Subject: Curtain robot for round rods

Hello,

We sell smart-home products under our own brand and have them built by contract makers. We want a battery-powered robot that hangs on a round curtain rod and pushes a ring-hung curtain open and shut. Our customers rent, so they can't drill, wire or take the rod down. We plan 50,000 a year.

It has to fit rods of 22 to 35 mm. One person fits it by hand, without tools. A curtain of 2.5 kg should travel 2 m in no more than 35 s. With one opening and one closing a day, a charge should last half a year. It charges from an ordinary USB-C phone supply.

Please keep it within 75 mm along the rod and 60 mm front to back. It may hang 125 mm below the rod's underside. Ceilings are often close, so it must stay within 100 mm above that underside, also while it is being fitted. It should weigh no more than 350 g.

It works by app over Bluetooth, by timer, or by daylight and room temperature, and it has a button and an indicator lamp on the robot. People will still draw the curtain by hand, and that must not harm it. If it meets a hand or the end of the rod, it must not push with more than 25 N, even if its electronics fail. A child may hang on it: it should survive a downward pull of 100 N.

It is for dry rooms, IP20, but window air can be damp. A version for curtain tracks will follow, so the part that grips the rod must come off the body by hand.

Our contract maker may change over the years. Please use bought parts that more than one supplier offers, and an assembly that needs only hand tools.

Regards,
Product management

## Design

## What 2.5 kg of curtain asks of the drive

I take a ring friction of 0.25 and 1 N lost in the robot's own rolling. The push is 2.5 × 9.81 × 0.25 + 1 = 7.1 N. Two metres in 35 s means at least 57 mm/s. The other load cases are the 100 N pull and the 25 N limit on the push.

## Getting grip under a rod

| Choice | Taken | Alternative | Why it loses |
|---|---|---|---|
| Grip | Driven wheel under the rod, sprung against two rollers above | Driven wheel on top, loaded by the robot's weight | 0.28 kg × 9.81 × 0.6 = 1.6 N of grip, against 7.1 N needed |
| Rod sizes | Ratchet in 2 mm steps, plus 6 mm of spring travel | Ratchet alone, with the tyre as the spring | The tyre is little thicker than one click of 2 mm |
| Motor | Inside the wheel | 16 mm motor under the wheel | Needs a belt or gears up to the wheel; with a 34 mm wheel the body grows from 113 to about 129 mm, and the limit is 125 |
| Straps | Two, behind the rod | Two behind and two in front | Four straps to click level, and the front pair takes the room of the body's release buttons |
| Battery | Two 18650 cells, 4,000 mAh | One cell, 2,000 mAh | About 139 days when new, short of half a year |

A sprung arm rises from each flank and ends in a toothed strap. A carriage with two rollers clicks down both straps until the rod is clamped. It also comes right off the tips, so the rod stays up.

## Springs that set the grip

Each arm has an extension spring of 0.75 mm wire, 5 mm outside, with 42 coils. Its rate is 70,000 × 0.75⁴ / (8 × 4.25³ × 42) = 0.86 N/mm. Stretched from 37 to 52.5 mm it pulls 13.3 N, and 18.5 N after 6 mm more.

The two springs press with 26.6 to 37 N. Less about 2.4 N of hanging weight, and at a friction of 0.6, the tyre grips with 14.5 to 20.8 N. One click changes the clamp by 2 × 2 × 0.86 = 3.4 N.

Once wheel and rollers touch the rod, the user pinches each strap four clicks further. I expect that to lift the arms 3 to 5 mm, which leaves travel in hand when the plastic settles.

## A motor inside a 34 mm wheel

The wheel's top is at 112.8 mm and its underside at 78.8; the battery ends at 77.5. A 38 mm wheel with the same top would reach down to 74.8 and hit it.

The push needs 7.1 N × 0.017 m = 0.12 N m. A 16 mm gear motor at 200:1 is rated at 0.15 N m, or 8.8 N. It runs at 70 rpm free; with losses in pack, fuse, bridge and series resistors I estimate 66 mm/s at 7.1 N and 52 mm/s at the rated load.

The hub turns on a thin 20 × 27 × 4 bearing round a fixed sleeve and on a 6 × 13 × 5 bearing in the front shell. At 35 N on the tyre the rear bearing takes about 22 N. The motor floats on its own shaft, and its can's flats bear in the sleeve with 0.2 mm of play all round, so the clamp doesn't load the gearbox.

The controller limits the current at 0.25 N m, or 14.7 N. With neither that limit nor a resistor, a stalled motor could push with 0.5 / 0.017 = 29 N, but the tyre slips first. The same slip limits the load on the gears when a hand draws the curtain: 20.8 N × 0.017 m = 0.35 N m, under the motor's stall torque but over twice its rated 0.15. The motor's maker must confirm that the gears bear it.

Above a friction of 0.72, or with the arms at their upper stops, slip no longer keeps the push under 25 N, and on a full pack of 4.2 V the bare motor could reach 33 N. So two resistors of 2 Ω, in parallel, stand in series with it. The motor itself has 3.7 / 1.8 = 2.06 Ω, so it stalls at 4.2 / 3.06 = 1.37 A and 0.5 × 1.37 / 1.8 = 0.38 N m, or 22.4 N. Each resistor then takes 0.94 W of its 2 W.

The resistors cost 20 mm/s at the rated load. Below 3.3 V the controller leaves the motor off and asks for a charge, as a stall would no longer draw the 0.85 A by which it knows the rod's end.

## Straps that stand 21 mm behind the rod

Under the 100 N pull each strap carries 50 N at a lever of 21 mm, or 1,050 N mm. The 6.5 × 4.4 mm section, less its groove, has a modulus of about 20 mm³. With the direct pull that makes about 53 MPa, so the arms are glass-filled nylon with rounded tooth roots.

## Rollers for 22 to 35 mm

The rollers narrow from 26 to 11 mm at the waist, which centres the robot under the rod. A 22 mm rod needs the carriage about 18 mm above its lowest place, a 35 mm rod about 33; 40 mm are available. Rods over about 27 mm sit on the cones' rounded shoulders.

## Side units that come off by hand

Each arm slides in a side housing closed by a plate. The plate's two hooks go through the case's flank and slide up 3.9 mm behind it; a sprung button latches them. The arm springs and the robot's weight pull the hooks tighter. Press the button, slide the unit down, and it comes off, ready for a track hanger.

## Pieces for 50,000 a year

That volume carries moulds for all plastics. Walls are 2 mm in the case and ribs about 1.1. Faces are drafted, and most edges where mould halves shut on each other lean 3°.

| Pieces | Material | Process |
|---|---|---|
| Two shells, side housings, plates, buttons, hood, carriage frame, sensor surround | ABS | Injection moulding |
| Two arms, motor holder | PA6-GF30 | Injection moulding |
| Hub | PBT-GF30, which holds its press fits in damp air | Injection moulding |
| Rollers, pawl bar | Acetal, for dry sliding | Injection moulding |
| Sensor window, light pipe | Clear PC | Injection moulding, polished tools |
| Tyre | Silicone | Pressed in a mould |
| Six springs | Stainless steel 304 | Coiled |
| Battery pad | Foam | Die-cut |
| Board | FR4 | Etched and reflowed |

Bearings, roller pins, cells, plugs and 2 mm screws are catalogue sizes. The gear motor is a common format, but a second source must match its shaft flat and can. The Bluetooth module, which holds the controller, must be matched pad for pad, or the board laid out anew.

## Leads, assembly and service

The light sensor sits in the rear shell and looks back to the window; in the face it would read the room's light. Three leads run from the battery, two from the motor and two from the light sensor, each set to a keyed plug. The plugs have 3, 2 and 4 poles, so none fits another's socket. The motor's can stands still, so no lead flexes.

The rear shell lies on its back. Light sensor, holder, motor, wheel, battery and board go in from above; the front shell snaps on and four screws enter from the back. Each side unit is built in its open housing and hooked on. The carriage is closed by four screws from below. All 16 screws are cross-recessed. The battery can be replaced once the side units are off and the case is open.

## Check against the brief

| Target | Verdict |
|---|---|
| Rods of 22 to 35 mm | Carriage travel met: 18 to 33 of 40 mm. A 35 mm rod clears the straps' teeth by as little as 0.3 mm before the straps bend; the bend must be worked out, and the straps set back if it closes the gap; to be tested |
| Fitting by hand, rod in place | No tools needed; the pinch against up to 18.5 N a strap is to be tested |
| 2.5 kg curtain | Met by calculation: 7.1 N against 8.8 rated and 14.5 of grip; friction to be tested |
| 2 m in 35 s | About 30 s at 7.1 N and 3.7 V, and 35 s at 3.45 V, when the pack is nearly empty; missed below that, with about 38 s at the 3.3 V cut-off, which must rise to 3.5 V; 38 s at the full rated load; to be tested |
| Half a year per charge | 76 s × 0.57 A = 12 mAh a day at the rated load, plus 2.4 for standby at 0.1 mA: about 277 days. Half a year takes 2,630 of the 4,000 mAh; the rest must cover ageing, self-discharge and what is left at the cut-off; to be tested |
| USB-C charging | Provided, 5 V at 1 A; to be tested with phone supplies |
| 75 × 60 mm | Met: 66.8 × about 52 |
| 125 mm below the rod's underside | Met: 113 |
| 100 mm above it | Met: 73 in use, about 85 while fitting |
| 350 g | Met on estimate: 280 |
| App, timer, light, temperature, button, lamp | Button, lamp, Bluetooth module and both sensors provided, the light sensor facing the window; software, radio range, daylight and temperature readings to be tested |
| Drawing by hand | Tyre slips at up to 20.8 N at a friction of 0.6; gear strength not shown yet; to be tested |
| Push up to 25 N | Met by calculation: 14.7 by current limit; if that fails, 20.8 by slip at a friction of 0.6, and 22.4 by the resistors at any friction. A motor 11% stronger than its data sheet would reach 25 N; its spread, and the heat of a lasting stall, to be tested; a wider spread needs more series resistance |
| 100 N pull | Not shown yet: strap at 53 MPa, against about 100 for damp PA6-GF30, but without the notch at the tooth roots, which must be worked out; tooth roots, hooks and stops to be tested |
| IP20, damp air | IP20 met without seals: no gap in the case admits a 12.5 mm ball, and the port is 9.5 × 3.5 mm; damp air to be tested, as the nylon arms and motor holder take up water |
| Hanger off by hand | Met: 2.4 mm of button travel at about 5 N, then 3.9 mm down |
| Several suppliers, hand tools | Hand tools: met, with a hand press for the bearings. Suppliers: open for the motor, whose shaft and can a second source must match, and for the Bluetooth module, whose pads it must match |

These weak spots stay open:

- The tyre stands only 1.8 mm above the case, so the joint of a telescopic rod must be a lower step or be ramped; I must ask the buyer which such rods count.
- Thick blackout cloth can make the tyre slip; its drag must be measured against the 14.5 N of grip.
- There is no encoder; position comes from running time, current and voltage, and drifts if the tyre slips; if runs then end in the wrong place, the wheel needs an encoder.
- The carriage release takes about 4 N free, but I estimate 16 N under the full clamp; if that is too stiff for a thumb, it needs a lever.
- With the curtain open, the robot may hang beside the window; the light sensor then looks at the wall and gets only stray daylight. Unless the buyer can live with that, a separate sensor at the window is needed.

design.py (build123d, millimetres) builds the pieces and their assembly, and ends with product, the parts list, where each made piece names the folder of its shop programs. Its other words: bodies: what moves as one, the first standing still; joins: how the copies of a body hold; joints: a tree, each at 0 in the pose drawn; after: joints that move first; holds_by: the pair that keeps a setting, or hand, or load; stops: copies that meet at the end of a range; followers: pushed along until they touch; springs: their two ends; cables: drawn only; order: each copy with the way it comes from, and how far; show: about six seconds of the product at work; stands: false if it is held, hung or bolted down; mounted: what a wall, door or bench holds; comes_out: pulls right out; yearly: how many are made in a year; spec: the ratings, loads, sizes and flows of such a product; aside: pushed off its place meanwhile; drives: what moves each axis. Part 1 of 2:

FILE: design.py
"""Curtain robot for round rods. X runs along the rod, the button and lamp face -Y, the shells meet at y = 0."""

import functools
import math

from build123d import *


# ---- Skin
WIDTH, DEPTH, HEIGHT = 65, 51.6, 112.8
SKIN_H, FRONT = 111, 21.2
MID_Z = SKIN_H / 2
BACK = DEPTH - FRONT
FULLNESS = 3.75  # power of the superellipse in outline, profile and the front's plan
BACK_FULLNESS = 2  # the back is half an ellipse in plan
DRAFT, SKIN_DRAFT = 0.6, 1
SHUT_DRAFT = 3  # on the edges of notches, where the mould's halves shut on each other
INSIDE_R, ROOT_FILLET = 1, 0.5  # between walls, and at the roots of ribs and bosses
SEAT_GAP = 0.1  # on the diameter of a moulded seat: the bond line, or the slip fit of a ring that stands still
FAR = 36  # ribs and bosses start here, outside the skin, and are trimmed to it

# ---- Case
SEAM, WALL = 22.7, 2
FLANK_IN = SEAM - WALL
LIP_T, LIP_H, LIP_PLAY = 0.95, 1.3, 0.1
SENSOR_Z, SENSOR_D = 43, 9.4  # in the back, where it looks to the window
BUTTON_Z, BUTTON_D = 60, 8.4
BUTTON_PLAY, SWITCH_TRAVEL = 0.3, 0.3  # the play keeps the switch open at all tolerances
BUTTON_TRAVEL = BUTTON_PLAY + SWITCH_TRAVEL
FRONT_SPRING = dict(wire=0.35, outer=4.8, active_coils=3, free_length=4.7, fitted_length=3.5)
LAMP_Z, LAMP_D = 51.2, 2.2
VENT_Z, VENT_D = 39.1, 2.5
PORT_Z, PORT_W, PORT_H = 23, 9.5, 3.5
WINDOW_X, WINDOW_Y, WINDOW_GAP = 12.2, 11, 0.8  # the wheel's opening
TOP_POST, LOW_POST = (16.4, 82), (9, 5.9)  # x and z of the case screws
POST_D, WELL_D, SEAT_T = 6.5, 4.3, 1.3
SPIGOT_D, SPIGOT_L = 4, 2.7  # locates the board while the free pad still lifts it, then the front shell
BOSS_D, PILOT_D, CLEAR_D, RIB_T = 4.4, 1.6, 2.2, 1.1  # for 2 mm thread-forming screws
SNAP_Z, SNAP_W, SNAP_T, SNAP_L, SNAP_BARB = (38, 92), 6, 1.1, 9, 0.45
SHELF_Z, SHELF_X = (7.7, 9), 5  # carries the board's lower edge
CRADLE_Z = (17, 52)
GATE_Z, GATE_W, GATE_ROOM = 15, 4, 0.5  # the shells' gates; the face opposite a gate is sunk to clear its vestige
BOARD_RIBS = ((32, 10), (47.6, 5))  # z and width of the ribs that the pad presses the board against

# ---- Battery and board
CELL_D, PACK_W, PACK_L = 18.6, 37, 68
PACK_Y, PACK_Z = 0.7, 9.5
PAD_W, PAD_H, PAD_T, PAD_R, PAD_Z = 24, 36, 4, 2, 46  # drawn free; the board squeezes it by 30%
BOARD_T, BOARD_BACK = 1.6, -11.4
BOARD_FRONT = BOARD_BACK - BOARD_T
BOARD_X, BOARD_EAR_X, BOARD_FOOT_X, BOARD_Z = 16.5, 20, 6, (7.7, 86)
BOARD_HOLE = 4.3
USB_H, SWITCH_BODY, SWITCH_H = 7.3, 3.5, 5  # heights over the board: socket, tact switch and its plunger
CELL_TOP, CELL_LEGS = 6.15, 3.4  # the light cell's height over the ends of its legs, and their pitch
THERMISTOR, LAMP, RESISTOR, CONTROLLER = (1.6, 0.8, 0.8), (1.6, 0.8, 0.6), (6.3, 3.2, 0.6), (10, 16, 2.2)
RESISTORS, CONTROLLER_Z = ((11, 69.5), (11, 74.5)), 77.5  # x and z of the resistors
BATTERY_SOCKET, MOTOR_SOCKET, LIGHT_SOCKET = (-8.8, 46.4), (8.9, 61), (8.9, 46.4)  # x and z
PLUG_PITCH, SOCKET_H, SOCKET_MOUTH, PLUG_OUT = 2, 5.5, 4.4, 1.8  # JST PH, side entry

# ---- Drive; its pieces lie along their own z, which points to the front
WHEEL_D, TYRE_W, HUB_D = 34, 18, 30
WHEEL_Z = HEIGHT - WHEEL_D / 2
HUB_BACK, HUB_WEB, HUB_FLANGE_D, HUB_LIP_D, HUB_BORE = -10, (8.8, 10.4), 32, 31.2, 25.6
END_PLAY = 0.3
KEYS, KEY_W, KEY_H, TYRE_STRETCH = 4, 1.6, 0.6, 0.7
BIG_BEARING, SMALL_BEARING = (20, 27, 4), (6, 13, 5)  # 6704 and 686: bore, outside, width
SMALL_BEARING_Z = 10.8
SEAT_PRESS, STUB_PRESS = 0.09, 0.04  # interference of the two rings that turn with the hub
CRUSH_RIBS, CRUSH_W = 12, 1.2  # straight lands in the drafted seat
GEARBOX_D, GEARBOX_L, CAN_D, CAN_FLATS, CAN_L, MOTOR_FACE = 16, 11, 15.5, 12, 18.6, 7.7  # 16 mm gear motor with a 030 can
SHAFT_D, SHAFT_FLAT, SHAFT_L, SHAFT_ROUND = 3, 2.5, 8, 1.2
TAG_X, TAG_L = 5.5, 1.5
MOTOR_PLAY = 0.2  # all round the can: more than the wheel's axis can stray at the rear bearing
HOLDER_NOSE = MOTOR_FACE - GEARBOX_L - 0.15
HOLDER_FLANGE, HOLDER_FLANGE_D, HOLDER_EAR_X = (-14.5, -12.5), 21.8, 14.5

# ---- Side units
RIM, SIDE_WALL = SEAM + 0.1, 1.7
PLATE_IN = RIM + 1.4
LEDGE_Z = 97.5
PLATE_SCREWS, PLATE_SINK = ((-7, 22), (-7, 86), (11.4, 56)), 0.4  # y and z, and the depth of their heads
PLATE_SCREW_L = 5
HOOK_Z, HOOK_Y, HOOK_T, HOOK_NOSE = (27, 73), 4.8, 2, 3.5
HOOK_DROP = HOOK_NOSE + 0.4
KEY_Z, KEY_LEN, KEY_X, KEY_R = 55.6, 14.8, 28.5, 1.8  # the side button's opening
KEY_BACK, KEY_TRAVEL, KEY_WING = -6.2, 2.4, 2
KEY_SEAT = KEY_BACK + KEY_TRAVEL
TOOTH_X, TOOTH_L, TOOTH_H, LATCH_SPARE = 21, 3, 4, 0.6  # the side button's latch, and how far it clears when pressed
LATCH_RAMP = 1.1  # on the tooth and on the flank's edge; together they cam the button in
KEY_SPRING_X = 25.7
BUTTON_SPRING = dict(wire=0.4, outer=3, active_coils=10, free_length=13.4, fitted_length=11.8)
SPRING_RAMP = BUTTON_SPRING["free_length"] - BUTTON_SPRING["fitted_length"] + 0.15  # these springs go in free, and a ramp squeezes them
ARM_SPRING = dict(wire=0.75, outer=5, active_coils=42, free_length=37, fitted_length=52.5)  # pulls; lengths between its two pegs
ARM_SPRING_X, ARM_SPRING_Z, PEG_D = 26.85, 25.5, 2.4
ARM_SPRING_TOP = ARM_SPRING_Z + ARM_SPRING["fitted_length"]

# ---- Arms
STEM_X, STEM_W, STEM_RAIL, FOOT_X, FOOT_Z = (PLATE_IN + 0.1, PLATE_IN + 2.1), 9, 1.8, 28.7, (50, 53)
STEM_PLAY, STEM_LAND, LAND_Z, GUIDE_T, STOP_T = 0.2, STEM_X[1] + 0.25, (72, 86), 1.2, 1.9
STEP_IN, STEP_TOP, STEP_R = 23, 105, 0.9
ARM_TRAVEL = SKIN_H - STEP_TOP  # the steps never rise above the case
GUSSET_FOOT, GUSSET_TOP, GUSSET_R = 12.2, 119, 4  # y at the step, z at the strap, and the blend at the foot
PANEL_DEPTH = 1  # of the gusset's sunk flank
BEAD_D, BEAD_START, NUB = 2.2, (27.9, 8, 98.7), (28.8, 23.5, 100.6)  # the round bead under the gusset: its crest's x, and its middle's y and z at both ends
LUG_BACK, LUG_H = 25, 2.5
STRAP_X, STRAP_Y, STRAP_TIP = (21.6, 28.1), (18.8, 23.2), 179.3
STRAP_MID = sum(STRAP_X) / 2
GROOVE_DEPTH, FLANGE_T, LEAD_IN = 3, 1.4, 0.4
TEETH, TOOTH_PITCH, TOOTH_W, TOOTH_DEPTH, TOP_TOOTH, ROOT_R = 24, 2, 4.3, 1, 176.4, 0.25

# ---- Carriage
HOOD_X, HOOD_TOP_X, HOOD_TOP, HOOD_WALL = 33.4, 32.5, 141.2, 2
RAKE = 3.5  # the hood's top and rim rise toward the back
HOOD_FRONT, HOOD_BROW, BROW_R, CREASE_R, EDGE_R = -21.5, -17, 7, 6, 0.7
HOOD_BACK, BACK_R, BACK_DRAFT = 28.2, 2.5, 2
CREASE_Z, HOOD_RIM, CHEEK_Y = 122.6, 124.6, -9.3
LIP = ((33.3, 118.9, 3.4), (22, 115.6, 14), (13.6, 107, 7))  # x, z and radius of the lip's corners
LIP_BACK, APRON_T = -18.6, 2
ROLLER_X, ROLLER_Z, ROLLER_D, ROLLER_L = 15, 124.9, 26, 23
WAIST_D, WAIST_L, ROLLER_RIM, ROLLER_WALL = 11, 3, 1.9, 1.5
PIN_D, PIN_L = 3, 28
UNDER_DECK, DECK = 126.2, 128  # the frame's plate
PIN_TOP = ROLLER_Z + PIN_D / 2
BAY_Y = ROLLER_L / 2 + 0.4
LOBE_R, LOBE_T, LOBE_DRAFT = 14.8, 3.2, 7  # the front face leans away from a 35 mm rod
FRAME_SCREWS = ((24, -14.1), (18.4, 22.8))  # x and y
RAIL_X, RAIL_Y, RAIL_H, WEB_H = (29.1, 30.4), (-15.5, 24.5), 6, 4  # the frame's stiffeners
PAWL_Y, PAWL_H, PAWL_TEETH, PAWL_TRAVEL = (15.3, STRAP_Y[0] - TOOTH_DEPTH - 0.05), 7.2, 3, 1.6
RELEASE_W, RELEASE_END, RELEASE_TOP = 12, HOOD_BACK + 2.2, DECK + PAWL_H + 0.3
PAWL_BACK, PAWL_STOP_X = PAWL_Y[1] + 2.3, 12
KEYWAY_X, KEYWAY_END, KEYWAY_PLAY, GUIDE_H = (2.9, 4.5), RELEASE_END - 2, 0.1, 2.5  # the bar runs on two rails of the frame
SPRING_WALL, PAWL_Z = PAWL_Y[0] - PAWL_TRAVEL, DECK + 0.05 + PAWL_H / 2
LIFT = 40
SHOW_CLICKS, SHOW_DRAW = 13, 1.4

SIDES = (1, -1)
PLANES = {"x": (Plane.YZ, 1), "y": (Plane.XZ, -1), "z": (Plane.XY, 1)}


# ---- Sketches and drafted extrusions. Along x a sketch is (y, z), along y (x, z), along z (x, y).
def rect(u, v, radius=0):
    with BuildSketch() as sketch:
        with Locations((sum(u) / 2, sum(v) / 2)):
            Rectangle(abs(u[1] - u[0]), abs(v[1] - v[0]))
        if radius:
            fillet(sketch.vertices(), radius)
    return sketch.sketch


def disc(d, at=(0, 0)):
    with BuildSketch() as sketch:
        with Locations(at):
            Circle(d / 2)
    return sketch.sketch


def slot(length, width, at=(0, 0)):
    with BuildSketch() as sketch:
        with Locations(at):
            SlotOverall(length, width)
    return sketch.sketch


def outline(*corners):
    """A polygon; a corner's third number is its radius."""
    points = [c[:2] for c in corners]
    if sum(a[0] * b[1] - a[1] * b[0] for a, b in zip(points, points[1:] + points[:1])) < 0:
        points.reverse()
    with BuildSketch() as sketch:
        Polygon(*points, align=None)
        for u, v, *radius in corners:
            if radius:
                fillet(sketch.vertices().sort_by_distance((u, v, 0))[0], radius[0])
    return sketch.sketch


def about(middle, size):
    return middle - size / 2, middle + size / 2


def both_sides(corners):
    return [*corners, *((-u, *rest) for u, *rest in reversed(corners))]


def prism(axis, root, tip, sketch, draft=DRAFT, true_at="tip"):
    """The sketch, extruded along the axis from root to tip. It narrows toward the tip, and has its size at the end named."""
    plane, way = PLANES[axis]
    length, face = abs(tip - root), sketch.faces()[0]
    if draft and true_at == "tip":
        face = Face(face.outer_wire().offset_2d(length * math.tan(math.radians(draft)), kind=Kind.INTERSECTION))
    with BuildPart() as part:
        extrude(face if face.normal_at().Z > 0 else -face, length, taper=draft)
    solid = part.part if (tip - root) * way > 0 else part.part.mirror(Plane.XY)
    return solid.moved(plane.offset(root * way).location)


def turned(*corners):
    """An outline of (radius, z), revolved about z."""
    with BuildPart() as part:
        revolve(Plane.XZ * outline(*corners), Axis.Z)
    return part.part


def lean(length, draft=DRAFT):
    return length * math.tan(math.radians(draft))


def pilot(axis, mouth, floor, at):
    """A cored hole for a thread-forming screw; it has its size at half its depth."""
    return prism(axis, mouth, floor, disc(PILOT_D + lean(abs(floor - mouth)), at), true_at="root")


def roots(part, x, y, z):
    """The sharp inside corners whose middles lie within these limits, right and left."""
    found = []
    for edge in part.edges():
        at = edge @ 0.5
        if all(low <= place <= high for place, (low, high) in zip((abs(at.X), at.Y, at.Z), (x, y, z))):
            normals = [face.normal_at(at) for face in part.faces() if edge in face.edges()]
            if len(normals) == 2 and normals[0].dot(normals[1]) < 0.8 and part.is_inside(at + (normals[0] - normals[1]).normalized() / 10):
                found.append(edge)
    return found


# ---- The skin: one pebble, from which both shells and both side housings are cut
def on_skin(start, way, inset, half=0):
    """Where a ray from inside meets the skin, or the surface that lies inset under it. half: -1 front, 1 back."""
    low, high = 0, SKIN_H
    for _ in range(36):
        x, y, z = (s + w * (low + high) / 2 for s, w in zip(start, way))
        side = half or math.copysign(1, y)
        deep, power = (BACK, BACK_FULLNESS) if side > 0 else (FRONT, FULLNESS)
        plan = (abs(x) / (WIDTH / 2 - inset)) ** power + (abs(y) / (deep - inset)) ** power
        rise = abs(z - MID_Z) / (MID_Z - inset) * (1 + lean(y * side, SKIN_DRAFT) / MID_Z)
        low, high = ((low + high) / 2, high) if plan ** (FULLNESS / power) + rise**FULLNESS < 1 else (low, (low + high) / 2)
    return Vector(x, y, z)


def section(points):
    curve = Edge.make_spline(points, parameters=list(range(len(points))))
    return Wire([curve, Edge.make_line(points[-1], points[0])])


def flank_limit(half, inset):
    """All that lies between the flat flanks of one shell."""
    return prism("y", -4 * half, FAR * half, rect(about(0, 2 * (SEAM - inset + lean(4))), (-9, SKIN_H + 9)), true_at="root")


@functools.cache
def case_body(half, inset):
    """One half of the case as a solid. It runs a little past the parting."""
    angles = [math.radians(6 * k) for k in range(-16, 17)]
    deep = BACK if half > 0 else FRONT
    rays = [(0, half * deep * math.cos(a) / MID_Z, math.sin(a)) for a in angles]
    sections = [section([on_skin((x, 0, MID_Z), ray, inset, half) for ray in rays]) for x in range(-24, 25, 4)]
    return Solid.make_loft(sections) & flank_limit(half, inset)


def case_room(half):
    """The room in one shell, rounded where the flanks meet the skin."""
    with BuildPart() as room:
        add(case_body(half, WALL))
        fillet([edge for edge in room.edges() if edge.geom_type != GeomType.LINE and edge.length > SKIN_H / 2 and abs(edge.center().X) > FLANK_IN - 1], INSIDE_R)
    return room.part


def case_rim(inset):
    """The outline of the case at the parting."""
    with BuildSketch() as sketch:
        with BuildLine():
            ends = [Spline(*((x, on_skin((x, 0, MID_Z), (0, 0, way), inset).Z) for x in range(-24, 25, 4))) for way in SIDES]
            for t in (0, 1):
                Line(ends[0] @ t, ends[1] @ t)
        make_face()
        Rectangle(2 * (SEAM - inset), 3 * SKIN_H, mode=Mode.INTERSECT)
    return sketch.sketch


@functools.cache
def side_body(inset):
    """The right half of the pebble as a solid, without its top and bottom."""
    rays = [(math.cos(a), math.sin(a), 0) for a in (math.radians(5 * k) for k in range(-16, 17))]
    heights = [MID_Z + (MID_Z - inset - 2) * math.sin(math.radians(5 * k)) / math.sin(math.radians(75)) for k in range(-15, 16)]
    return Solid.make_loft([section([on_skin((0, 0, z), ray, inset) for ray in rays]) for z in heights])


def half_space(half):
    return prism("y", 0, FAR * half, rect((-FAR, FAR), (-9, SKIN_H + 9)), 0)


# ---- Case
def flank_notches(half):
    """What one shell leaves open at the parting: the wheel's window, the hooks' windows and the latches' steps."""
    notch = lambda end, sketch: prism("y", -3 * half, end, sketch, SHUT_DRAFT)
    cuts = [notch(WINDOW_Y * half, shape) for shape in (rect((-WINDOW_X, WINDOW_X), (HEIGHT - 6, HEIGHT + 3)), disc(WHEEL_D + 2 * WINDOW_GAP, (0, WHEEL_Z)))]
    for s in SIDES:
        across = (s * (FLANK_IN - 0.6), s * (SEAM + 2))
        for z in HOOK_Z:
            cuts.append(notch((HOOK_Y + 0.15) * half, rect(across, (z - HOOK_T - HOOK_DROP - 0.2, z + 0.02))))
        if half < 0:
            low, high = about(KEY_Z, TOOTH_H + 0.4)
            cuts.append(notch(KEY_BACK - TOOTH_L - 0.4, rect(across, (low, high))))
            entry, edge = KEY_SEAT - TOOTH_L - LATCH_SPARE, SEAM - 0.1 - LATCH_RAMP
            cuts.append(notch(entry, rect(across, (low - HOOK_DROP, low + 1))))
            ramp = outline((s * (edge - 0.5), entry + 0.5), (s * (edge + 1.5), entry - 1.5), (s * (edge + 1.5), entry + 0.5))
            cuts.append(prism("z", low - HOOK_DROP + 0.05, low + 1, ramp, 0))
    return cuts


def make_front_shell():
    """Carries the wheel's front bearing and clamps the board; it snaps onto the rear shell and takes the four screws."""
    mouth, seat = -SMALL_BEARING_Z - END_PLAY - 0.1, -SMALL_BEARING_Z - SMALL_BEARING[2] - END_PLAY
    with BuildPart() as inside:
        for s in SIDES:
            top, low = (s * TOP_POST[0], TOP_POST[1]), (s * LOW_POST[0], LOW_POST[1])
            add(prism("y", -FRONT, BOARD_FRONT, disc(SPIGOT_D + 2.3, top)))
            add(prism("y", -FRONT, 0, disc(BOSS_D, low)))
            add(prism("y", -FRONT, -LIP_H - 0.3, rect(about(low[0], RIB_T), (0, low[1]))))
            add(prism("y", -FRONT, BOARD_FRONT, rect(about(s * (SHELF_X - 1), RIB_T), (SHELF_Z[0], SHELF_Z[0] + 7))))
        for z, width in BOARD_RIBS:
            add(prism("y", -FRONT, BOARD_FRONT, rect(about(0, width), about(z, RIB_T))))
        add(prism("y", -FRONT - 1, mouth, disc(SMALL_BEARING[1] + 2.6, (0, WHEEL_Z))))
        add(case_body(-1, WALL - 0.6), mode=Mode.INTERSECT)
    with BuildPart() as shell:
        add(case_body(-1, 0))
        add(half_space(-1), mode=Mode.INTERSECT)
        add(prism("y", 1, -LIP_H - LIP_PLAY, case_rim(WALL - LIP_T - LIP_PLAY), 0), mode=Mode.SUBTRACT)
        add(case_room(-1), mode=Mode.SUBTRACT)
        add(inside.part)
        # Snap tongues, each on a rib of the flank
        face, back = FLANK_IN - 0.15, FLANK_IN - 0.15 - SNAP_T
        for s in SIDES:
            for z in SNAP_Z:
                ramp = [(back - 0.6, -4), (back, 0), (back + 0.15, SNAP_L + 2.6), (face - 0.05, SNAP_L + 2.6), (FLANK_IN + SNAP_BARB, SNAP_L + 0.5)]
                catch = [(FLANK_IN + SNAP_BARB, SNAP_L), (face, SNAP_L), (face, 0), (SEAM - 0.5, 0), (SEAM - 0.5, -4)]
                with BuildPart():
                    add(prism("z", *about(z, SNAP_W + 1), outline(*((s * x, y) for x, y in ramp + catch)), 0))
                    add(prism("y", -FRONT, -4, rect((s * (back - 0.6), s * (SEAM - 0.5)), about(z, SNAP_W + 1))))
                    add(prism("y", -FRONT, SNAP_L + 3, rect((s * (back - 0.6 + lean(SNAP_L + 7) - 0.15), s * SEAM), about(z, SNAP_W - 0.2))), mode=Mode.INTERSECT)
                    add(case_body(-1, 0.7) + half_space(1), mode=Mode.INTERSECT)
        for z in SNAP_Z:
            fillet(roots(shell.part, (back - 1.5, FLANK_IN + 0.1), (-FRONT, -LIP_H - 0.2), about(z, SNAP_W + 2)), ROOT_FILLET)
        fillet(roots(shell.part, about(TOP_POST[0], 8), (-FRONT, BOARD_FRONT - 3.5), about(TOP_POST[1], 8)), ROOT_FILLET)
        add(flank_notches(-1), mode=Mode.SUBTRACT)
        # Pilot holes, bearing seat and the four openings of the face
        for s in SIDES:
            top = (s * TOP_POST[0], TOP_POST[1])
            add(pilot("y", BOARD_FRONT, BOARD_FRONT - 5.7, top), mode=Mode.SUBTRACT)
            add(prism("y", BOARD_FRONT, BOARD_BACK - SPIGOT_L - 0.1, disc(SPIGOT_D + 2 * SEAT_GAP, top)), mode=Mode.SUBTRACT)
            add(prism("y", BOARD_FRONT, BOARD_FRONT - 0.4, disc(SPIGOT_D, top), 45), mode=Mode.SUBTRACT)
            add(pilot("y", 0, -10.5, (s * LOW_POST[0], LOW_POST[1])), mode=Mode.SUBTRACT)
        add(prism("y", 0, seat, disc(SMALL_BEARING[1] + SEAT_GAP, (0, WHEEL_Z))), mode=Mode.SUBTRACT)
        add(prism("y", seat, seat - 0.4, disc(SMALL_BEARING[1] - 2, (0, WHEEL_Z))), mode=Mode.SUBTRACT)
        add(prism("y", mouth + 0.1, mouth - 0.6, disc(SMALL_BEARING[1], (0, WHEEL_Z)), 40), mode=Mode.SUBTRACT)
        for d, z in ((BUTTON_D, BUTTON_Z), (LAMP_D, LAMP_Z), (VENT_D, VENT_Z)):
            add(prism("y", BOARD_FRONT, -FAR, disc(d, (0, z)), 0), mode=Mode.SUBTRACT)
        add(prism("y", BOARD_FRONT, -FAR, slot(PORT_W, PORT_H, (0, PORT_Z)), 0), mode=Mode.SUBTRACT)  # USB-C receptacle
        add(prism("y", -FRONT + 3.3, -FRONT + 2.1, slot(PORT_W - 0.1, PORT_H - 0.1, (0, PORT_Z)), 30), mode=Mode.SUBTRACT)  # its lead-in
        add(prism("y", -FRONT + WALL + 0.5, -FRONT + WALL - 0.7, disc(BUTTON_D - 0.2, (0, BUTTON_Z)), 35), mode=Mode.SUBTRACT)  # the button's
    return shell.part


def case_screws():
    """x and z of each case screw, and the y at which its post ends."""
    return [((s * x, z), y) for (x, z), y in ((TOP_POST, BOARD_BACK), (LOW_POST, 0)) for s in SIDES]


def screw_wells():
    return [prism("y", FAR, end + SEAT_T, disc(WELL_D, at)) for at, end in case_screws()]


def snap_windows(s):
    return [prism("x", s * FAR, s * (FLANK_IN - 0.5), rect((SNAP_L - 0.2, SNAP_L + 3), about(z, SNAP_W + 0.3))) for z in SNAP_Z]


def make_rear_shell():
    """The chassis: cradle for the battery, posts for the board, bosses for the motor holder."""
    with BuildPart() as inside:
        for z in CRADLE_Z:
            add(prism("y", FAR, PACK_Y + 5, rect((-SEAM, SEAM), about(z, RIB_T))))
        add(prism("z", PACK_Z, PACK_Z + PACK_L, slot(PACK_W + 0.1, CELL_D + 0.1, (0, PACK_Y)), 0), mode=Mode.SUBTRACT)
        for at, end in case_screws():
            add(prism("y", FAR, end, disc(POST_D, at)))
        add(prism("y", FAR, BOARD_BACK, rect((-SHELF_X + 0.8, SHELF_X - 0.8), (SHELF_Z[0], SHELF_Z[1] - 0.1))))
        add(prism("y", FAR, 0.3, rect((-LOW_POST[0], LOW_POST[0]), (SHELF_Z[0] + 0.05, SHELF_Z[1] - 0.15))))
        add(prism("y", FAR, BACK - 3, disc(SENSOR_D + 2.6, (0, SENSOR_Z))))  # the light sensor's seat
        for s in SIDES:
            add(prism("y", FAR, 0.3, rect((s * TOP_POST[0], s * SEAM), about(TOP_POST[1], POST_D - 2))))
            add(prism("y", FAR, 0.3, rect(about(s * LOW_POST[0], POST_D - 1.5), (0, LOW_POST[1]))))
            battery_stop = rect(about(s * (TOP_POST[0] - 1), RIB_T + 0.3), (PACK_Z + PACK_L + 0.15, TOP_POST[1] - 2.5))
            add(prism("y", FAR, PACK_Y - 2, battery_stop))
            add(prism("y", FAR, -HOLDER_FLANGE[0], disc(BOSS_D, (s * HOLDER_EAR_X, WHEEL_Z))))
            add(prism("y", FAR, 1.3 - HOLDER_FLANGE[0], rect(about(s * HOLDER_EAR_X, RIB_T), (TOP_POST[1], WHEEL_Z))))  # props that boss on the post
        add(case_body(1, WALL - 0.6) + half_space(-1), mode=Mode.INTERSECT)
    with BuildPart() as shell:
        add(case_body(1, 0))
        add(half_space(1), mode=Mode.INTERSECT)
        add(prism("y", 0, -LIP_H, case_rim(WALL - LIP_T), 0))
        add(case_room(1), mode=Mode.SUBTRACT)
        for z in SNAP_Z:
            add(prism("y", 0, -3, rect((-FAR, FAR), about(z, SNAP_W + 0.6)), 0), mode=Mode.SUBTRACT)
        add(flank_notches(1)[:2], mode=Mode.SUBTRACT)
        add(inside.part)
        for z in CRADLE_Z:
            fillet(roots(shell.part, (0, SEAM), (PACK_Y + 4, BACK), about(z, RIB_T + 1.3)), ROOT_FILLET)
        fillet(roots(shell.part, about(FLANK_IN, 1), (0.5, 15), about(TOP_POST[1], POST_D - 1)), ROOT_FILLET)
        fillet(roots(shell.part, about(LOW_POST[0], POST_D - 0.5), (1, 12), (0, 4)), ROOT_FILLET)
        add(flank_notches(1)[2:], mode=Mode.SUBTRACT)
        for s in SIDES:
            add(prism("y", BOARD_BACK, BOARD_BACK - SPIGOT_L, disc(SPIGOT_D, (s * TOP_POST[0], TOP_POST[1]))))
            add(pilot("y", -HOLDER_FLANGE[0], -HOLDER_FLANGE[0] + 6.8, (s * HOLDER_EAR_X, WHEEL_Z)), mode=Mode.SUBTRACT)
            add(snap_windows(s), mode=Mode.SUBTRACT)
            clear = rect((s * (SEAM - GATE_ROOM), s * (SEAM + 2)), (MID_Z - GATE_W, MID_Z + GATE_W + HOOK_DROP))  # for the housing's gate
            add(prism("y", FAR, housing_gate() - 2, clear), mode=Mode.SUBTRACT)
        add(screw_wells(), mode=Mode.SUBTRACT)
        add(prism("y", BACK - 4, FAR, disc(SENSOR_D + 0.2, (0, SENSOR_Z)), 0), mode=Mode.SUBTRACT)
        with Locations((0, 0, WHEEL_Z)):  # room for the motor's end to float
            add(prism("y", -HOLDER_FLANGE[0], GEARBOX_L + CAN_L - MOTOR_FACE + 0.5, can_section(4 * MOTOR_PLAY)), mode=Mode.SUBTRACT)
        for at, end in case_screws():
            add(prism("y", end - SPIGOT_L, end + SEAT_T, disc(CLEAR_D, at), 0), mode=Mode.SUBTRACT)
    return shell.part


# ---- Pieces in the face. Their z points to the front, from the board's front; the light sensor's points to the back, from SENSOR_Y.
FACE = FRONT + BOARD_FRONT
FACE_IN = FACE - WALL
SENSOR_Y = BACK - 0.2 - FACE
WINDOW_D, WINDOW_FLANGE_D = 4.8, 6.8
BUTTON_FLANGE, LAMP_FOOT = FACE_IN - 1.2, 0.2


def make_sensor_surround():
    r, seat = SENSOR_D / 2, FACE - 2.85
    return turned((WINDOW_D / 2, FACE + 0.2), (r, FACE + 0.2, 0.4), (r, seat), (r + 1, seat), (r + 1, seat - 1.2), (r, seat - 1.2), (r - lean(4), 0.2),
                  (WINDOW_FLANGE_D / 2 + lean(6), 0.2), (WINDOW_FLANGE_D / 2, FACE - 2.2), (WINDOW_FLANGE_D / 2, FACE - 0.9), (WINDOW_D / 2, FACE - 0.9))


def make_sensor_window():
    r, flange = WINDOW_D / 2 - SEAT_GAP, (WINDOW_FLANGE_D - 1.5 * SEAT_GAP) / 2
    with BuildPart() as window:
        add(turned((0, FACE + 0.1), (r, FACE + 0.1), (r, FACE - 0.9), (flange, FACE - 0.9), (flange, FACE - 1.8), (flange - 0.2, FACE - 2), (0, FACE - 2)))
        add(prism("z", 0, FACE, rect((flange - GATE_ROOM, FAR), (-FAR, FAR)), 0), mode=Mode.SUBTRACT)  # a flat for the gate
    return window.part


def make_front_button():
    """Its spring stands on the switch's body, centres it until the case is shut, and holds the flange against the shell."""
    r, foot, ceiling = BUTTON_D / 2 - 0.2, SWITCH_H + BUTTON_PLAY, SWITCH_BODY + FRONT_SPRING["fitted_length"]
    return turned((0, FACE + 0.15), (r, FACE + 0.15, 0.4), (r, FACE_IN - 0.05), (r + 1.2, FACE_IN - 0.05), (r + 1.2, BUTTON_FLANGE),
                  (r - 1.35, BUTTON_FLANGE), (r - 1.4, ceiling), (1.3, ceiling), (1.25, foot), (0, foot))


def make_light_pipe():
    """Bonded in the shell, over the lamp."""
    r, tip, collar, hollow = LAMP_D / 2 - SEAT_GAP, FACE - 0.3, FACE_IN - 0.05, 1.4
    return turned((0, tip), (r - 0.15, tip), (r, tip - 0.3), (r, collar), (r + 0.6, collar), (hollow + 1.1, hollow + 0.4), (hollow + 1.15, LAMP_FOOT),
                  (hollow, LAMP_FOOT), (hollow - 0.05, hollow), (0, hollow))


# ---- Drive
def can_section(grow=0.0):
    with BuildSketch() as sketch:
        Circle((CAN_D + grow) / 2)
        Rectangle(2 * CAN_D, CAN_FLATS + grow, mode=Mode.INTERSECT)
    return sketch.sketch


def motor_pocket():
    return prism("z", HOLDER_FLANGE[0], HOLDER_NOSE, can_section(2 * MOTOR_PLAY))


def make_motor_holder():
    """The fixed axle, with the rear bearing's journal and two ears. The motor rides on its own shaft in the hub, and only its torque
    bears on the flats of this sleeve: neither the clamp nor a bearing that sits off centre loads the gearbox."""
    journal, seat = (BIG_BEARING[0] - SEAT_GAP) / 2, HUB_BACK + BIG_BEARING[2]
    with BuildPart() as holder:
        add(turned((0, HOLDER_NOSE), (journal - 0.45, HOLDER_NOSE), (journal - 0.4, seat + 0.5), (journal, seat), (journal, HUB_BACK), (0, HUB_BACK)))
        add(prism("z", HOLDER_FLANGE[0], HUB_BACK, disc(HOLDER_FLANGE_D - 0.1)))
        add(prism("z", *HOLDER_FLANGE, slot(2 * HOLDER_EAR_X + 7, 7)))
        for s in SIDES:
            ear = (s * HOLDER_EAR_X, 0)
            add(prism("z", HOLDER_FLANGE[0], HOLDER_FLANGE[0] - 0.9, disc(6.8, ear)))
            add(prism("z", HOLDER_FLANGE[0] - 1, HOLDER_FLANGE[0], disc(BOSS_D + 0.15, ear), 8), mode=Mode.SUBTRACT)
            add(prism("z", *HOLDER_FLANGE, disc(CLEAR_D, ear), 0), mode=Mode.SUBTRACT)
            add(prism("z", HOLDER_FLANGE[0], HUB_BACK - 1, rect((-2.8, 2.8), (s * 7.8, s * 9), 0.5)), mode=Mode.SUBTRACT)
        add(motor_pocket(), mode=Mode.SUBTRACT)  # 030 motor can
        add(prism("z", HOLDER_NOSE, HOLDER_NOSE - 0.8, can_section(MOTOR_PLAY), 30), mode=Mode.SUBTRACT)
    return holder.part


def hub_barrel(grow=0.0):
    """The barrel and its keys, on which the tyre sits."""
    with BuildPart() as barrel:
        add(prism("z", *about(0, TYRE_W), disc(HUB_D + grow), 0))
        key = prism("z", *about(0, TYRE_W), rect((HUB_D / 2 - 1, HUB_D / 2 + KEY_H), about(0, KEY_W)), 0)
        with PolarLocations(0, KEYS):
            add(key)
    return barrel.part


def shaft_section(grow=0.0):
    with BuildSketch() as sketch:
        Circle((SHAFT_D + grow) / 2)
        with Locations((0, SHAFT_FLAT - SHAFT_D / 2 + grow / 2)):
            Rectangle(SHAFT_D, SHAFT_D, align=(Align.CENTER, Align.MIN), mode=Mode.SUBTRACT)
    return sketch.sketch


def make_hub():
    """A cup round the motor, driven by the shaft's flat and carried by a bearing at each end. Flange and lip keep the tyre on."""
    stub, end = (SMALL_BEARING[0] + STUB_PRESS) / 2, SMALL_BEARING_Z + SMALL_BEARING[2]
    mouth, seat = (BIG_BEARING[1] + 1.5 * SEAT_GAP) / 2 + lean(BIG_BEARING[2]), HUB_BACK + BIG_BEARING[2]
    land, outer = (BIG_BEARING[1] - SEAT_PRESS) / 2, mouth + 0.2
    with BuildPart() as rib:
        add(turned((outer, HUB_BACK + 0.3), (land, HUB_BACK + 1), (land, seat), (outer, seat)))
        add(prism("z", seat, HUB_BACK, rect((0, HUB_D), about(0, CRUSH_W))), mode=Mode.INTERSECT)
    with BuildPart() as hub:
        add(hub_barrel())
        add(turned((0, HUB_BACK), (HUB_LIP_D / 2, HUB_BACK, 0.4), (HUB_LIP_D / 2, -TYRE_W / 2), (0, -TYRE_W / 2)))
        add(turned((0, TYRE_W / 2), (HUB_FLANGE_D / 2, TYRE_W / 2), (HUB_FLANGE_D / 2, HUB_WEB[1], 0.4), (stub + 0.8, HUB_WEB[1]), (stub + 0.8, SMALL_BEARING_Z),
                   (stub, SMALL_BEARING_Z), (stub, end - 0.4), (stub - 0.3, end), (0, end)))
        add(turned((0, HUB_BACK), (mouth + 0.3, HUB_BACK), (mouth, HUB_BACK + 0.3), (mouth - lean(BIG_BEARING[2] - 0.3), seat), (HUB_BORE / 2, seat),
                   (HUB_BORE / 2 - lean(15), HUB_WEB[0], 0.8), (0, HUB_WEB[0])), mode=Mode.SUBTRACT)
        with PolarLocations(0, CRUSH_RIBS):
            add(rib.part)
        add(prism("z", HUB_WEB[0], end, shaft_section(0.06), 0), mode=Mode.SUBTRACT)  # 3 mm shaft with a flat
        add(prism("z", HUB_WEB[0], HUB_WEB[0] + 0.4, disc(SHAFT_D - 0.2), 45), mode=Mode.SUBTRACT)
    return hub.part


def make_tyre():
    # Drawn as moulded; stretched onto the hub it grows by 0.6 outside
    with BuildPart() as tyre:
        Cylinder(WHEEL_D / 2, TYRE_W)
        fillet(tyre.edges().filter_by(GeomType.CIRCLE), 0.6)
        add(hub_barrel(-TYRE_STRETCH), mode=Mode.SUBTRACT)
    return tyre.part


def make_motor():
    end = -GEARBOX_L - CAN_L
    with BuildPart() as motor:
        add(prism("z", end, -GEARBOX_L, can_section(), 0))
        fillet(motor.faces().sort_by(Axis.Z)[0].edges(), 0.8)
        add(prism("z", -GEARBOX_L, 0, disc(GEARBOX_D), 0))
        add(prism("z", 0, 0.7, disc(5), 0))
        add(prism("z", end, end - 1, disc(5), 0))
        for s in SIDES:
            add(prism("z", end, end - TAG_L, rect(about(s * TAG_X, 0.4), about(0, TAG_L)), 0))
        add(prism("z", 1, -GEARBOX_L + 1, disc(SHAFT_D + 0.04), 0), mode=Mode.SUBTRACT)
    return motor.part


def make_motor_shaft():
    with BuildPart() as shaft:
        add(prism("z", -GEARBOX_L + 1.05, SHAFT_ROUND, disc(SHAFT_D), 0))
        add(prism("z", SHAFT_ROUND, SHAFT_L, shaft_section(), 0))
    return shaft.part


def make_ring(bore, outside, length):
    """A bearing's ring, or a coil spring as fitted."""
    with BuildPart() as ring:
        with BuildSketch():
            Circle(outside / 2)
            Circle(bore / 2, mode=Mode.SUBTRACT)
        extrude(amount=length)
    return ring.part


def make_bearing(bore, outside, width):
    race = bore + (outside - bore) / 3
    return make_ring(bore, race, width), make_ring(race + 0.1, outside, width)


def make_spring(wire, outer, fitted_length, **_):
    return make_ring(outer - 2 * wire, outer, fitted_length)


# ---- Side units, drawn as the right one
def shoulder(inset):
    """What is cut from the housing's top for the arm's step."""
    return prism("x", FAR, RIM - 3, rect((-STEM_PLAY - 0.1 - inset, FAR), (LEDGE_Z - inset + lean(3), SKIN_H + 9)))


def housing_gate():
    """The y of the housing's gate, in its rear rim."""
    return on_skin((RIM, 0, MID_Z), (0, 1, 0), 0).Y - 0.7


def key_outline(gap):
    # KEY_LEN long at the middle of its width; its short edges lean for the mould's shut-off
    middle, inner, outer = (RIM + KEY_X) / 2, RIM - 3, KEY_X - gap
    half = lambda x: KEY_LEN / 2 - gap + lean(middle - x, SHUT_DRAFT)
    return outline((inner, KEY_Z - half(inner)), (outer, KEY_Z - half(outer), KEY_R - gap), (outer, KEY_Z + half(outer), KEY_R - gap), (inner, KEY_Z + half(inner)))


def housing_notches():
    """The openings for the side button and the arm's stem."""
    stem = prism("x", RIM - 1, STEM_LAND, rect((-STEM_PLAY - 0.05, STEM_W + STEM_PLAY + 0.05), (LEDGE_Z - 3, LEDGE_Z + 1)), SHUT_DRAFT)
    return [prism("y", -FAR, KEY_BACK - 2, key_outline(0), 0), stem]


def make_right_housing():
    """Guides the arm's stem and the side button, and anchors the arm's spring."""
    low, high = about(KEY_Z, KEY_LEN)
    stop, peg = FOOT_Z[1] + ARM_TRAVEL, ARM_SPRING_Z - PEG_D / 2 - 0.05
    with BuildPart() as inside:
        for y in ((-STEM_PLAY - GUIDE_T, -STEM_PLAY), (STEM_W + STEM_PLAY, STEM_W + STEM_PLAY + GUIDE_T)):  # the stem's guides
            add(prism("x", FAR, PLATE_IN, rect(y, (FOOT_Z[0] - 2, LEDGE_Z))))
        for y in ((-1, STEM_RAIL - 0.1), (STEM_W - STEM_RAIL + 0.1, STEM_W + 1)):  # the feet's stops, and lands for the stem
            for z in ((stop + 0.03, stop + STOP_T), *(about(land, RIB_T) for land in LAND_Z)):
                add(prism("x", FAR, STEM_LAND, rect(y, z)))
        add(prism("x", FAR, STEM_X[0], disc(PEG_D, (STEM_W / 2, peg))))  # the spring's peg, braced up to the hook
        add(prism("x", FAR, ARM_SPRING_X + 0.4, rect(about(STEM_W / 2, RIB_T), (peg - 7, peg))))
        for z in ((low - RIB_T - 0.1, low + 0.3), (high - 0.3, high + RIB_T + 0.1)):  # the button's guides
            add(prism("x", FAR, PLATE_IN, rect((-FRONT, KEY_BACK - KEY_WING - 0.05), z)))
        add(prism("x", FAR, KEY_X, rect((-FRONT, KEY_SEAT - 0.3), about(KEY_Z, RIB_T))))
        for at in PLATE_SCREWS:
            add(prism("x", FAR, PLATE_IN, disc(BOSS_D - 0.2, at)))
        add(side_body(SIDE_WALL - 0.5) - shoulder(SIDE_WALL - 0.5), mode=Mode.INTERSECT)
    with BuildPart() as housing:
        add(side_body(0))
        add(prism("x", RIM, FAR, rect((-FAR, FAR), (0, SKIN_H)), 0), mode=Mode.INTERSECT)
        add(shoulder(0), mode=Mode.SUBTRACT)
        add(side_body(SIDE_WALL) - shoulder(SIDE_WALL), mode=Mode.SUBTRACT)
        add(inside.part)
        add(housing_notches(), mode=Mode.SUBTRACT)
        for at in PLATE_SCREWS:
            floor = max(on_skin((0, *at), (1, 0, 0), SIDE_WALL).X, RIM + PLATE_SINK + PLATE_SCREW_L + 0.5)
            add(pilot("x", PLATE_IN, floor, at), mode=Mode.SUBTRACT)
    return housing.part


def hook_windows():
    """Level where they form the hooks' bearing faces; their tops and sides lean."""
    window = lambda z: prism("x", PLATE_IN, FLANK_IN - 1, rect(about(0, 2 * HOOK_Y + 0.1), (z - 1, z + HOOK_NOSE + 0.05)), SHUT_DRAFT)
    return [window(z) & prism("z", z, z + 2 * HOOK_NOSE, rect((0, FAR), (-FAR, FAR)), 0) for z in HOOK_Z]


def make_right_plate():
    """Closes the housing; its two hooks hang the unit in the case's flank. A ramp squeezes the button's spring as it goes on."""
    rays = [(0, math.cos(a) * FRONT / MID_Z, math.sin(a)) for a in (math.radians(7.5 * k) for k in range(48))]
    with BuildSketch() as sketch:
        with BuildLine():
            Spline(*((p.Y, p.Z) for p in (on_skin((PLATE_IN, 0, MID_Z), ray, SIDE_WALL + 0.15) for ray in rays)), periodic=True)
        make_face()
        add(rect((-SIDE_WALL - 0.5, FAR), (LEDGE_Z - SIDE_WALL - 0.2, SKIN_H)), mode=Mode.SUBTRACT)
        add(rect((-FAR, KEY_SEAT), about(KEY_Z, KEY_LEN + 0.2)), mode=Mode.SUBTRACT)
    with BuildPart() as plate:
        add(prism("x", RIM, PLATE_IN, sketch.sketch, 0))
        add(hook_windows(), mode=Mode.SUBTRACT)
        add(prism("x", RIM, RIM + GATE_ROOM, rect(about(0, GATE_W + 1), (GATE_Z - GATE_W / 2 - 0.5, GATE_Z + GATE_W / 2 + HOOK_DROP + 0.5), 1), SHUT_DRAFT), mode=Mode.SUBTRACT)
        flat, crest, back = KEY_SPRING_X + 1.7, KEY_SPRING_X + 4.2, -STEM_PLAY - GUIDE_T - 0.15
        seat = outline((PLATE_IN, KEY_SEAT), (flat, KEY_SEAT + lean(3.2)), (crest, KEY_SEAT + SPRING_RAMP), (crest, back), (PLATE_IN, back + lean(5.7)))
        with BuildPart():
            add(prism("z", *about(KEY_Z, KEY_LEN), seat, 0))
            add(prism("x", PLATE_IN, crest + 1, rect((-FRONT, 0), about(KEY_Z, BUTTON_SPRING["outer"] + 1))), mode=Mode.INTERSECT)
        nose, tip = FLANK_IN - 0.2, FLANK_IN - 1.6
        for z in HOOK_Z:
            top = z + HOOK_NOSE
            hook = outline((RIM, z - HOOK_T - lean(4)), (RIM, z), (nose, z), (nose, top - 0.8), (nose - 0.5, top), (tip, top), (tip, z - HOOK_T))
            with BuildPart():
                add(prism("y", -HOOK_Y - 1, HOOK_Y + 1, hook, 0))
                add(prism("x", RIM, tip, rect((-HOOK_Y, HOOK_Y), (z - 9, z + 9)), true_at="root"), mode=Mode.INTERSECT)
        for at in PLATE_SCREWS:
            add(prism("x", RIM, PLATE_IN, disc(CLEAR_D, at), 0), mode=Mode.SUBTRACT)
            add(prism("x", RIM, RIM + PLATE_SINK - 0.05, disc(CLEAR_D + 1.6, at), 0), mode=Mode.SUBTRACT)
            add(prism("x", RIM + PLATE_SINK - 0.05, RIM + PLATE_SINK + 0.85, disc(CLEAR_D - 0.2, at), 45), mode=Mode.SUBTRACT)
    return plate.part


def make_side_button():
    """About the middle of its height, so that it serves both sides."""
    inner, middle = RIM + 0.15, (0, 0, -KEY_Z)
    with BuildSketch() as face:
        add(key_outline(0.15))
        add(rect((inner, FAR), (0, SKIN_H)), mode=Mode.INTERSECT)
    with BuildPart() as button:
        add(prism("y", KEY_BACK, -FRONT, face.sketch, true_at="root"))
        add(side_body(-0.25), mode=Mode.INTERSECT)
        for x, length in ((25.3, 9), (27, 6)):  # grip ridges
            add(prism("y", KEY_BACK - 9, on_skin((x, 0, MID_Z), (0, -1, 0), 0).Y - 0.75, rect(about(x, 0.9), about(KEY_Z, length), 0.4)))
        add(prism("y", KEY_BACK, KEY_BACK - KEY_WING, rect((PLATE_IN + 0.15, KEY_X - 0.4), about(KEY_Z, KEY_LEN + 2 * KEY_WING)), true_at="root"))
        front = KEY_BACK - TOOTH_L
        latch = outline((inner + 1, KEY_BACK), (TOOTH_X, KEY_BACK), (TOOTH_X, front + LATCH_RAMP), (TOOTH_X + LATCH_RAMP, front), (inner + 1, front))
        add(prism("z", *about(KEY_Z, TOOTH_H), latch, 0))
        floor = KEY_SEAT - BUTTON_SPRING["fitted_length"]
        add(prism("y", KEY_BACK, floor, disc(BUTTON_SPRING["outer"] + 0.1, (KEY_SPRING_X, KEY_Z))), mode=Mode.SUBTRACT)
        for s in SIDES:
            add(prism("y", KEY_BACK, floor - 0.2, rect(about(KEY_SPRING_X, 2.8), about(KEY_Z + s * 4.4, 3), 0.8)), mode=Mode.SUBTRACT)
    with BuildPart() as centred:
        with Locations(middle):
            add(button.part)
    return centred.part


# ---- Arms
ARM_PARTING = STEM_X[0]


def strap_tip():
    (front, back), top = STRAP_Y, STRAP_TIP
    return [(back, top - LEAD_IN), (back - LEAD_IN, top), (front + LEAD_IN, top), (front, top - LEAD_IN)]


def gusset_front(z):
    return GUSSET_FOOT + (STRAP_Y[0] - GUSSET_FOOT) * (z - STEP_TOP) / (GUSSET_TOP - STEP_TOP)


def heel_bead():
    """The gusset's lower flange. It grows out of the step as a round bead, and ends in a ball behind the strap."""
    (x0, y0, z0), (x1, y1, z1) = BEAD_START, NUB
    with BuildSketch() as section:
        with Locations(((y0 + y1) / 2, (z0 + z1) / 2)):
            SlotCenterToCenter(math.hypot(y1 - y0, z1 - z0), BEAD_D, math.degrees(math.atan2(z1 - z0, y1 - y0)))
    with BuildPart() as bead:
        for end in (FAR, STEP_IN + 0.05):
            add(prism("x", ARM_PARTING, end, section.sketch, true_at="root"))
        split(bisect_by=Plane((x0, y0, 0), z_dir=(y0 - y1, x1 - x0, 0)))
        fillet(bead.faces().sort_by(Axis.X)[-1].edges(), BEAD_D / 2 - 0.1)
    return bead.part

def make_right_arm():
    """A sprung stem, a step to the back, a gusset, and the toothed strap. Once tyre and rollers touch the rod, a thumb under the heel and a finger
    on the hood pinch each strap four clicks further; that lifts the arm 3 to 5 mm off its stop, so the spring still presses once the strap has settled."""
    front, back = STRAP_Y
    fore, aft = front + FLANGE_T, back - FLANGE_T
    sole, knee, heel, strap_foot = LEDGE_Z + 0.05, STEM_W + 0.3, NUB[2], GUSSET_TOP - 5
    with BuildPart() as arm:
        profile = outline((0, sole), (knee, sole), (knee, BEAD_START[2]), (back, heel), (back, GUSSET_TOP), (front, GUSSET_TOP),
                          (GUSSET_FOOT, STEP_TOP, GUSSET_R), (0, STEP_TOP, STEP_R + 0.2))
        for end in (STRAP_X[1], STEP_IN):
            add(prism("x", ARM_PARTING, end, profile, true_at="root"))
        fillet(arm.faces().sort_by(Axis.X)[-1].edges().sort_by(Axis.Y)[0], STEP_R)  # runs on over the step and up the gusset
        for end in STRAP_X:
            add(prism("x", ARM_PARTING, end, outline((back, strap_foot), *strap_tip(), (front, strap_foot)), true_at="root"))
        # The lug on which the carriage ends its way down
        for end in (STRAP_X[1] - 0.6, STEP_IN + 0.1):
            add(prism("x", ARM_PARTING, end, rect((back - 1, LUG_BACK), (UNDER_DECK - LUG_H, UNDER_DECK - 0.02)), true_at="root"))
        # Ratchet teeth: flat below, slanted above, rounded at the root
        root, flats = front - 0.02, [TOP_TOOTH - k * TOOTH_PITCH for k in reversed(range(TEETH))]
        teeth = [corner for z in flats for corner in ((root, z, ROOT_R), (front - TOOTH_DEPTH, z), (front - TOOTH_DEPTH, z + 0.4), (root, z + 1.6, ROOT_R))]
        low, high = flats[0] - 0.4, flats[-1] + TOOTH_PITCH
        add(prism("x", *about(STRAP_MID, TOOTH_W), outline((front + 0.3, low), (root, low), *teeth, (root, high), (front + 0.3, high)), 0))
        # The groove in the outer flank runs out into a sunk panel between the gusset's ribs; the gusset is cored from the inside
        rib, core_top = FLANGE_T + 0.2, strap_foot - 1.5
        groove = [(aft, STRAP_TIP + 1), (fore, STRAP_TIP + 1), (fore, GUSSET_TOP - 0.3)]
        panel = outline((knee + 0.1, sole - 1), (aft, sole - 1), *groove, (GUSSET_FOOT + 1, STEP_TOP - FLANGE_T, GUSSET_R + FLANGE_T), (knee + 0.1, STEP_TOP - FLANGE_T))
        add(prism("x", STRAP_X[1], STRAP_X[1] - PANEL_DEPTH, panel, true_at="root"), mode=Mode.SUBTRACT)
        slit = panel & rect((0, FAR), (core_top + 1.8, STRAP_TIP + 1))
        add(prism("x", STRAP_X[1], STRAP_X[1] - GROOVE_DEPTH, slit, true_at="root"), mode=Mode.SUBTRACT)
        core = outline((knee + 1, BEAD_START[2] + 1.8), (aft, heel + 1.4), (aft, core_top), (gusset_front(core_top) + rib, core_top),
                       (GUSSET_FOOT + 1, STEP_TOP - FLANGE_T), (knee + 1, STEP_TOP - FLANGE_T))
        add(prism("x", STEP_IN, STRAP_X[1] - PANEL_DEPTH - 1.8, core, true_at="root"), mode=Mode.SUBTRACT)
        add(heel_bead())
        # Stem: a fork round the spring, with a foot on each prong and the spring's peg above
        add(prism("x", *STEM_X, rect((0.05, STEM_W - 0.05), (FOOT_Z[0], LEDGE_Z + 0.5))))
        add(prism("x", STEM_X[1] + 1, STEM_X[0], rect((STEM_RAIL, STEM_W - STEM_RAIL), (FOOT_Z[0] - 1, ARM_SPRING_TOP)), 0), mode=Mode.SUBTRACT)
        for y in ((0.1, STEM_RAIL - 0.05), (STEM_W - STEM_RAIL + 0.05, STEM_W - 0.1)):
            add(prism("x", STEM_X[0], FOOT_X, rect(y, (FOOT_Z[0] + 0.1, FOOT_Z[1])), true_at="root"))
        add(prism("x", STEM_X[0], FOOT_X + 0.2, disc(PEG_D, (STEM_W / 2, ARM_SPRING_TOP + PEG_D / 2 + 0.03)), true_at="root"))
        add(prism("x", STEP_IN, STRAP_X[1] - 1.6, rect((1.6, STEM_W - 1.4), (LEDGE_Z + 2, STEP_TOP - 1.6), 0.8)), mode=Mode.SUBTRACT)
    return arm.part


def mirrored(part):
    with BuildPart() as left:
        add(part.mirror(Plane.YZ))
    return left.part


def make_left_housing():
    return mirrored(make_right_housing())


def make_left_plate():
    return mirrored(make_right_plate())


def make_left_arm():
    return mirrored(make_right_arm())


# ---- Carriage
LIP_Z, HOOD_PEAK = LIP[-1][1], HOOD_TOP + lean(HOOD_BACK - HOOD_BROW, RAKE)
BACK_RIM = HOOD_RIM + lean(HOOD_BACK - CHEEK_Y, RAKE)


def hood_body(inset):
    """The hood as a solid, or the room that lies inset under its faces."""
    top, back, low = HOOD_TOP - inset, HOOD_BACK - inset, LIP_Z - 3
    slope = (HOOD_BROW - HOOD_FRONT) / (HOOD_TOP - CREASE_Z)
    front = HOOD_FRONT + inset * (LIP_BACK - HOOD_FRONT) / HOOD_WALL
    kink = CREASE_Z + (front - HOOD_FRONT - inset) / slope
    foot = front + lean(kink - low) * (-1 if inset else 1)
    taper = (HOOD_X - HOOD_TOP_X) / (HOOD_TOP - CREASE_Z)
    profile = outline((foot, low), (front, kink + 0.6, CREASE_R), (HOOD_BROW + inset - slope * inset, top, BROW_R - inset),
                      (back - lean(top - BACK_RIM, BACK_DRAFT), HOOD_PEAK - inset, max(BACK_R - inset, INSIDE_R + 0.2)), (back + lean(BACK_RIM - low, BACK_DRAFT), low))
    flank = [(HOOD_TOP_X - inset + taper * (inset - 4), top + 4)]
    flank += [(HOOD_X - inset + taper * (CREASE_Z - low), low)] if inset else [(HOOD_X, CREASE_Z), *LIP]
    with BuildPart() as body:
        add(prism("x", -FAR, FAR, profile, 0))
        add(prism("y", -FAR, FAR, outline(*both_sides(flank)), 0), mode=Mode.INTERSECT)
        if not inset:
            across = body.edges().filter_by(Axis.X).filter_by_position(Axis.Z, LIP_Z + 1, HOOD_PEAK + 1)
            along = body.edges().filter_by(Axis.Y).filter_by_position(Axis.Z, 0, HOOD_TOP - 1)
            fillet(body.edges() - across - along, EDGE_R)
        elif inset == HOOD_WALL:
            fillet([edge for edge in body.edges() if abs(edge.center().X) > 1 and edge.center().Z > low + 0.1], INSIDE_R)
    return body.part


def hood_notches():
    """The way of the rod under the flanks, and the release button's opening."""
    rod = outline((CHEEK_Y, HOOD_RIM), (CHEEK_Y - 2.8, LIP[0][1] + 1.2, 4), (LIP_BACK + 0.1, LIP[0][1] + 0.5),
                  (LIP_BACK - 0.05, LIP_Z - 5), (FAR, LIP_Z - 5), (FAR, HOOD_RIM + lean(FAR - CHEEK_Y, RAKE)))
    release = prism("z", HOOD_RIM - 1, RELEASE_TOP, rect(about(0, RELEASE_W + 0.4), (HOOD_BACK - 4, FAR)))
    return [prism("x", -FAR, FAR, rod, 0), release]


def strap_ways(root, tip):
    """T-shaped holes that guide the straps beside their teeth."""
    bars = [(about(s * STRAP_MID, STRAP_X[1] - STRAP_X[0] + 0.4), (STRAP_Y[0] - 0.15, STRAP_Y[1] + 0.15)) for s in SIDES]
    teeth = [(about(s * STRAP_MID, TOOTH_W + 0.5), (STRAP_Y[0] - TOOTH_DEPTH - 0.2, STRAP_Y[0])) for s in SIDES]
    return [prism("z", root, tip, rect(*way)) for way in bars + teeth]


def strap_mouths():
    """The lead-in of the straps' holes under the frame."""
    return [prism("z", UNDER_DECK, UNDER_DECK + LEAD_IN + 0.1, rect(about(s * STRAP_MID, STRAP_X[1] - STRAP_X[0] + 0.2), (STRAP_Y[0] - 0.05, STRAP_Y[1] + 0.05)), 45)
            for s in SIDES]


def frame_screws():
    return [(s * x, y) for x, y in FRAME_SCREWS for s in SIDES]
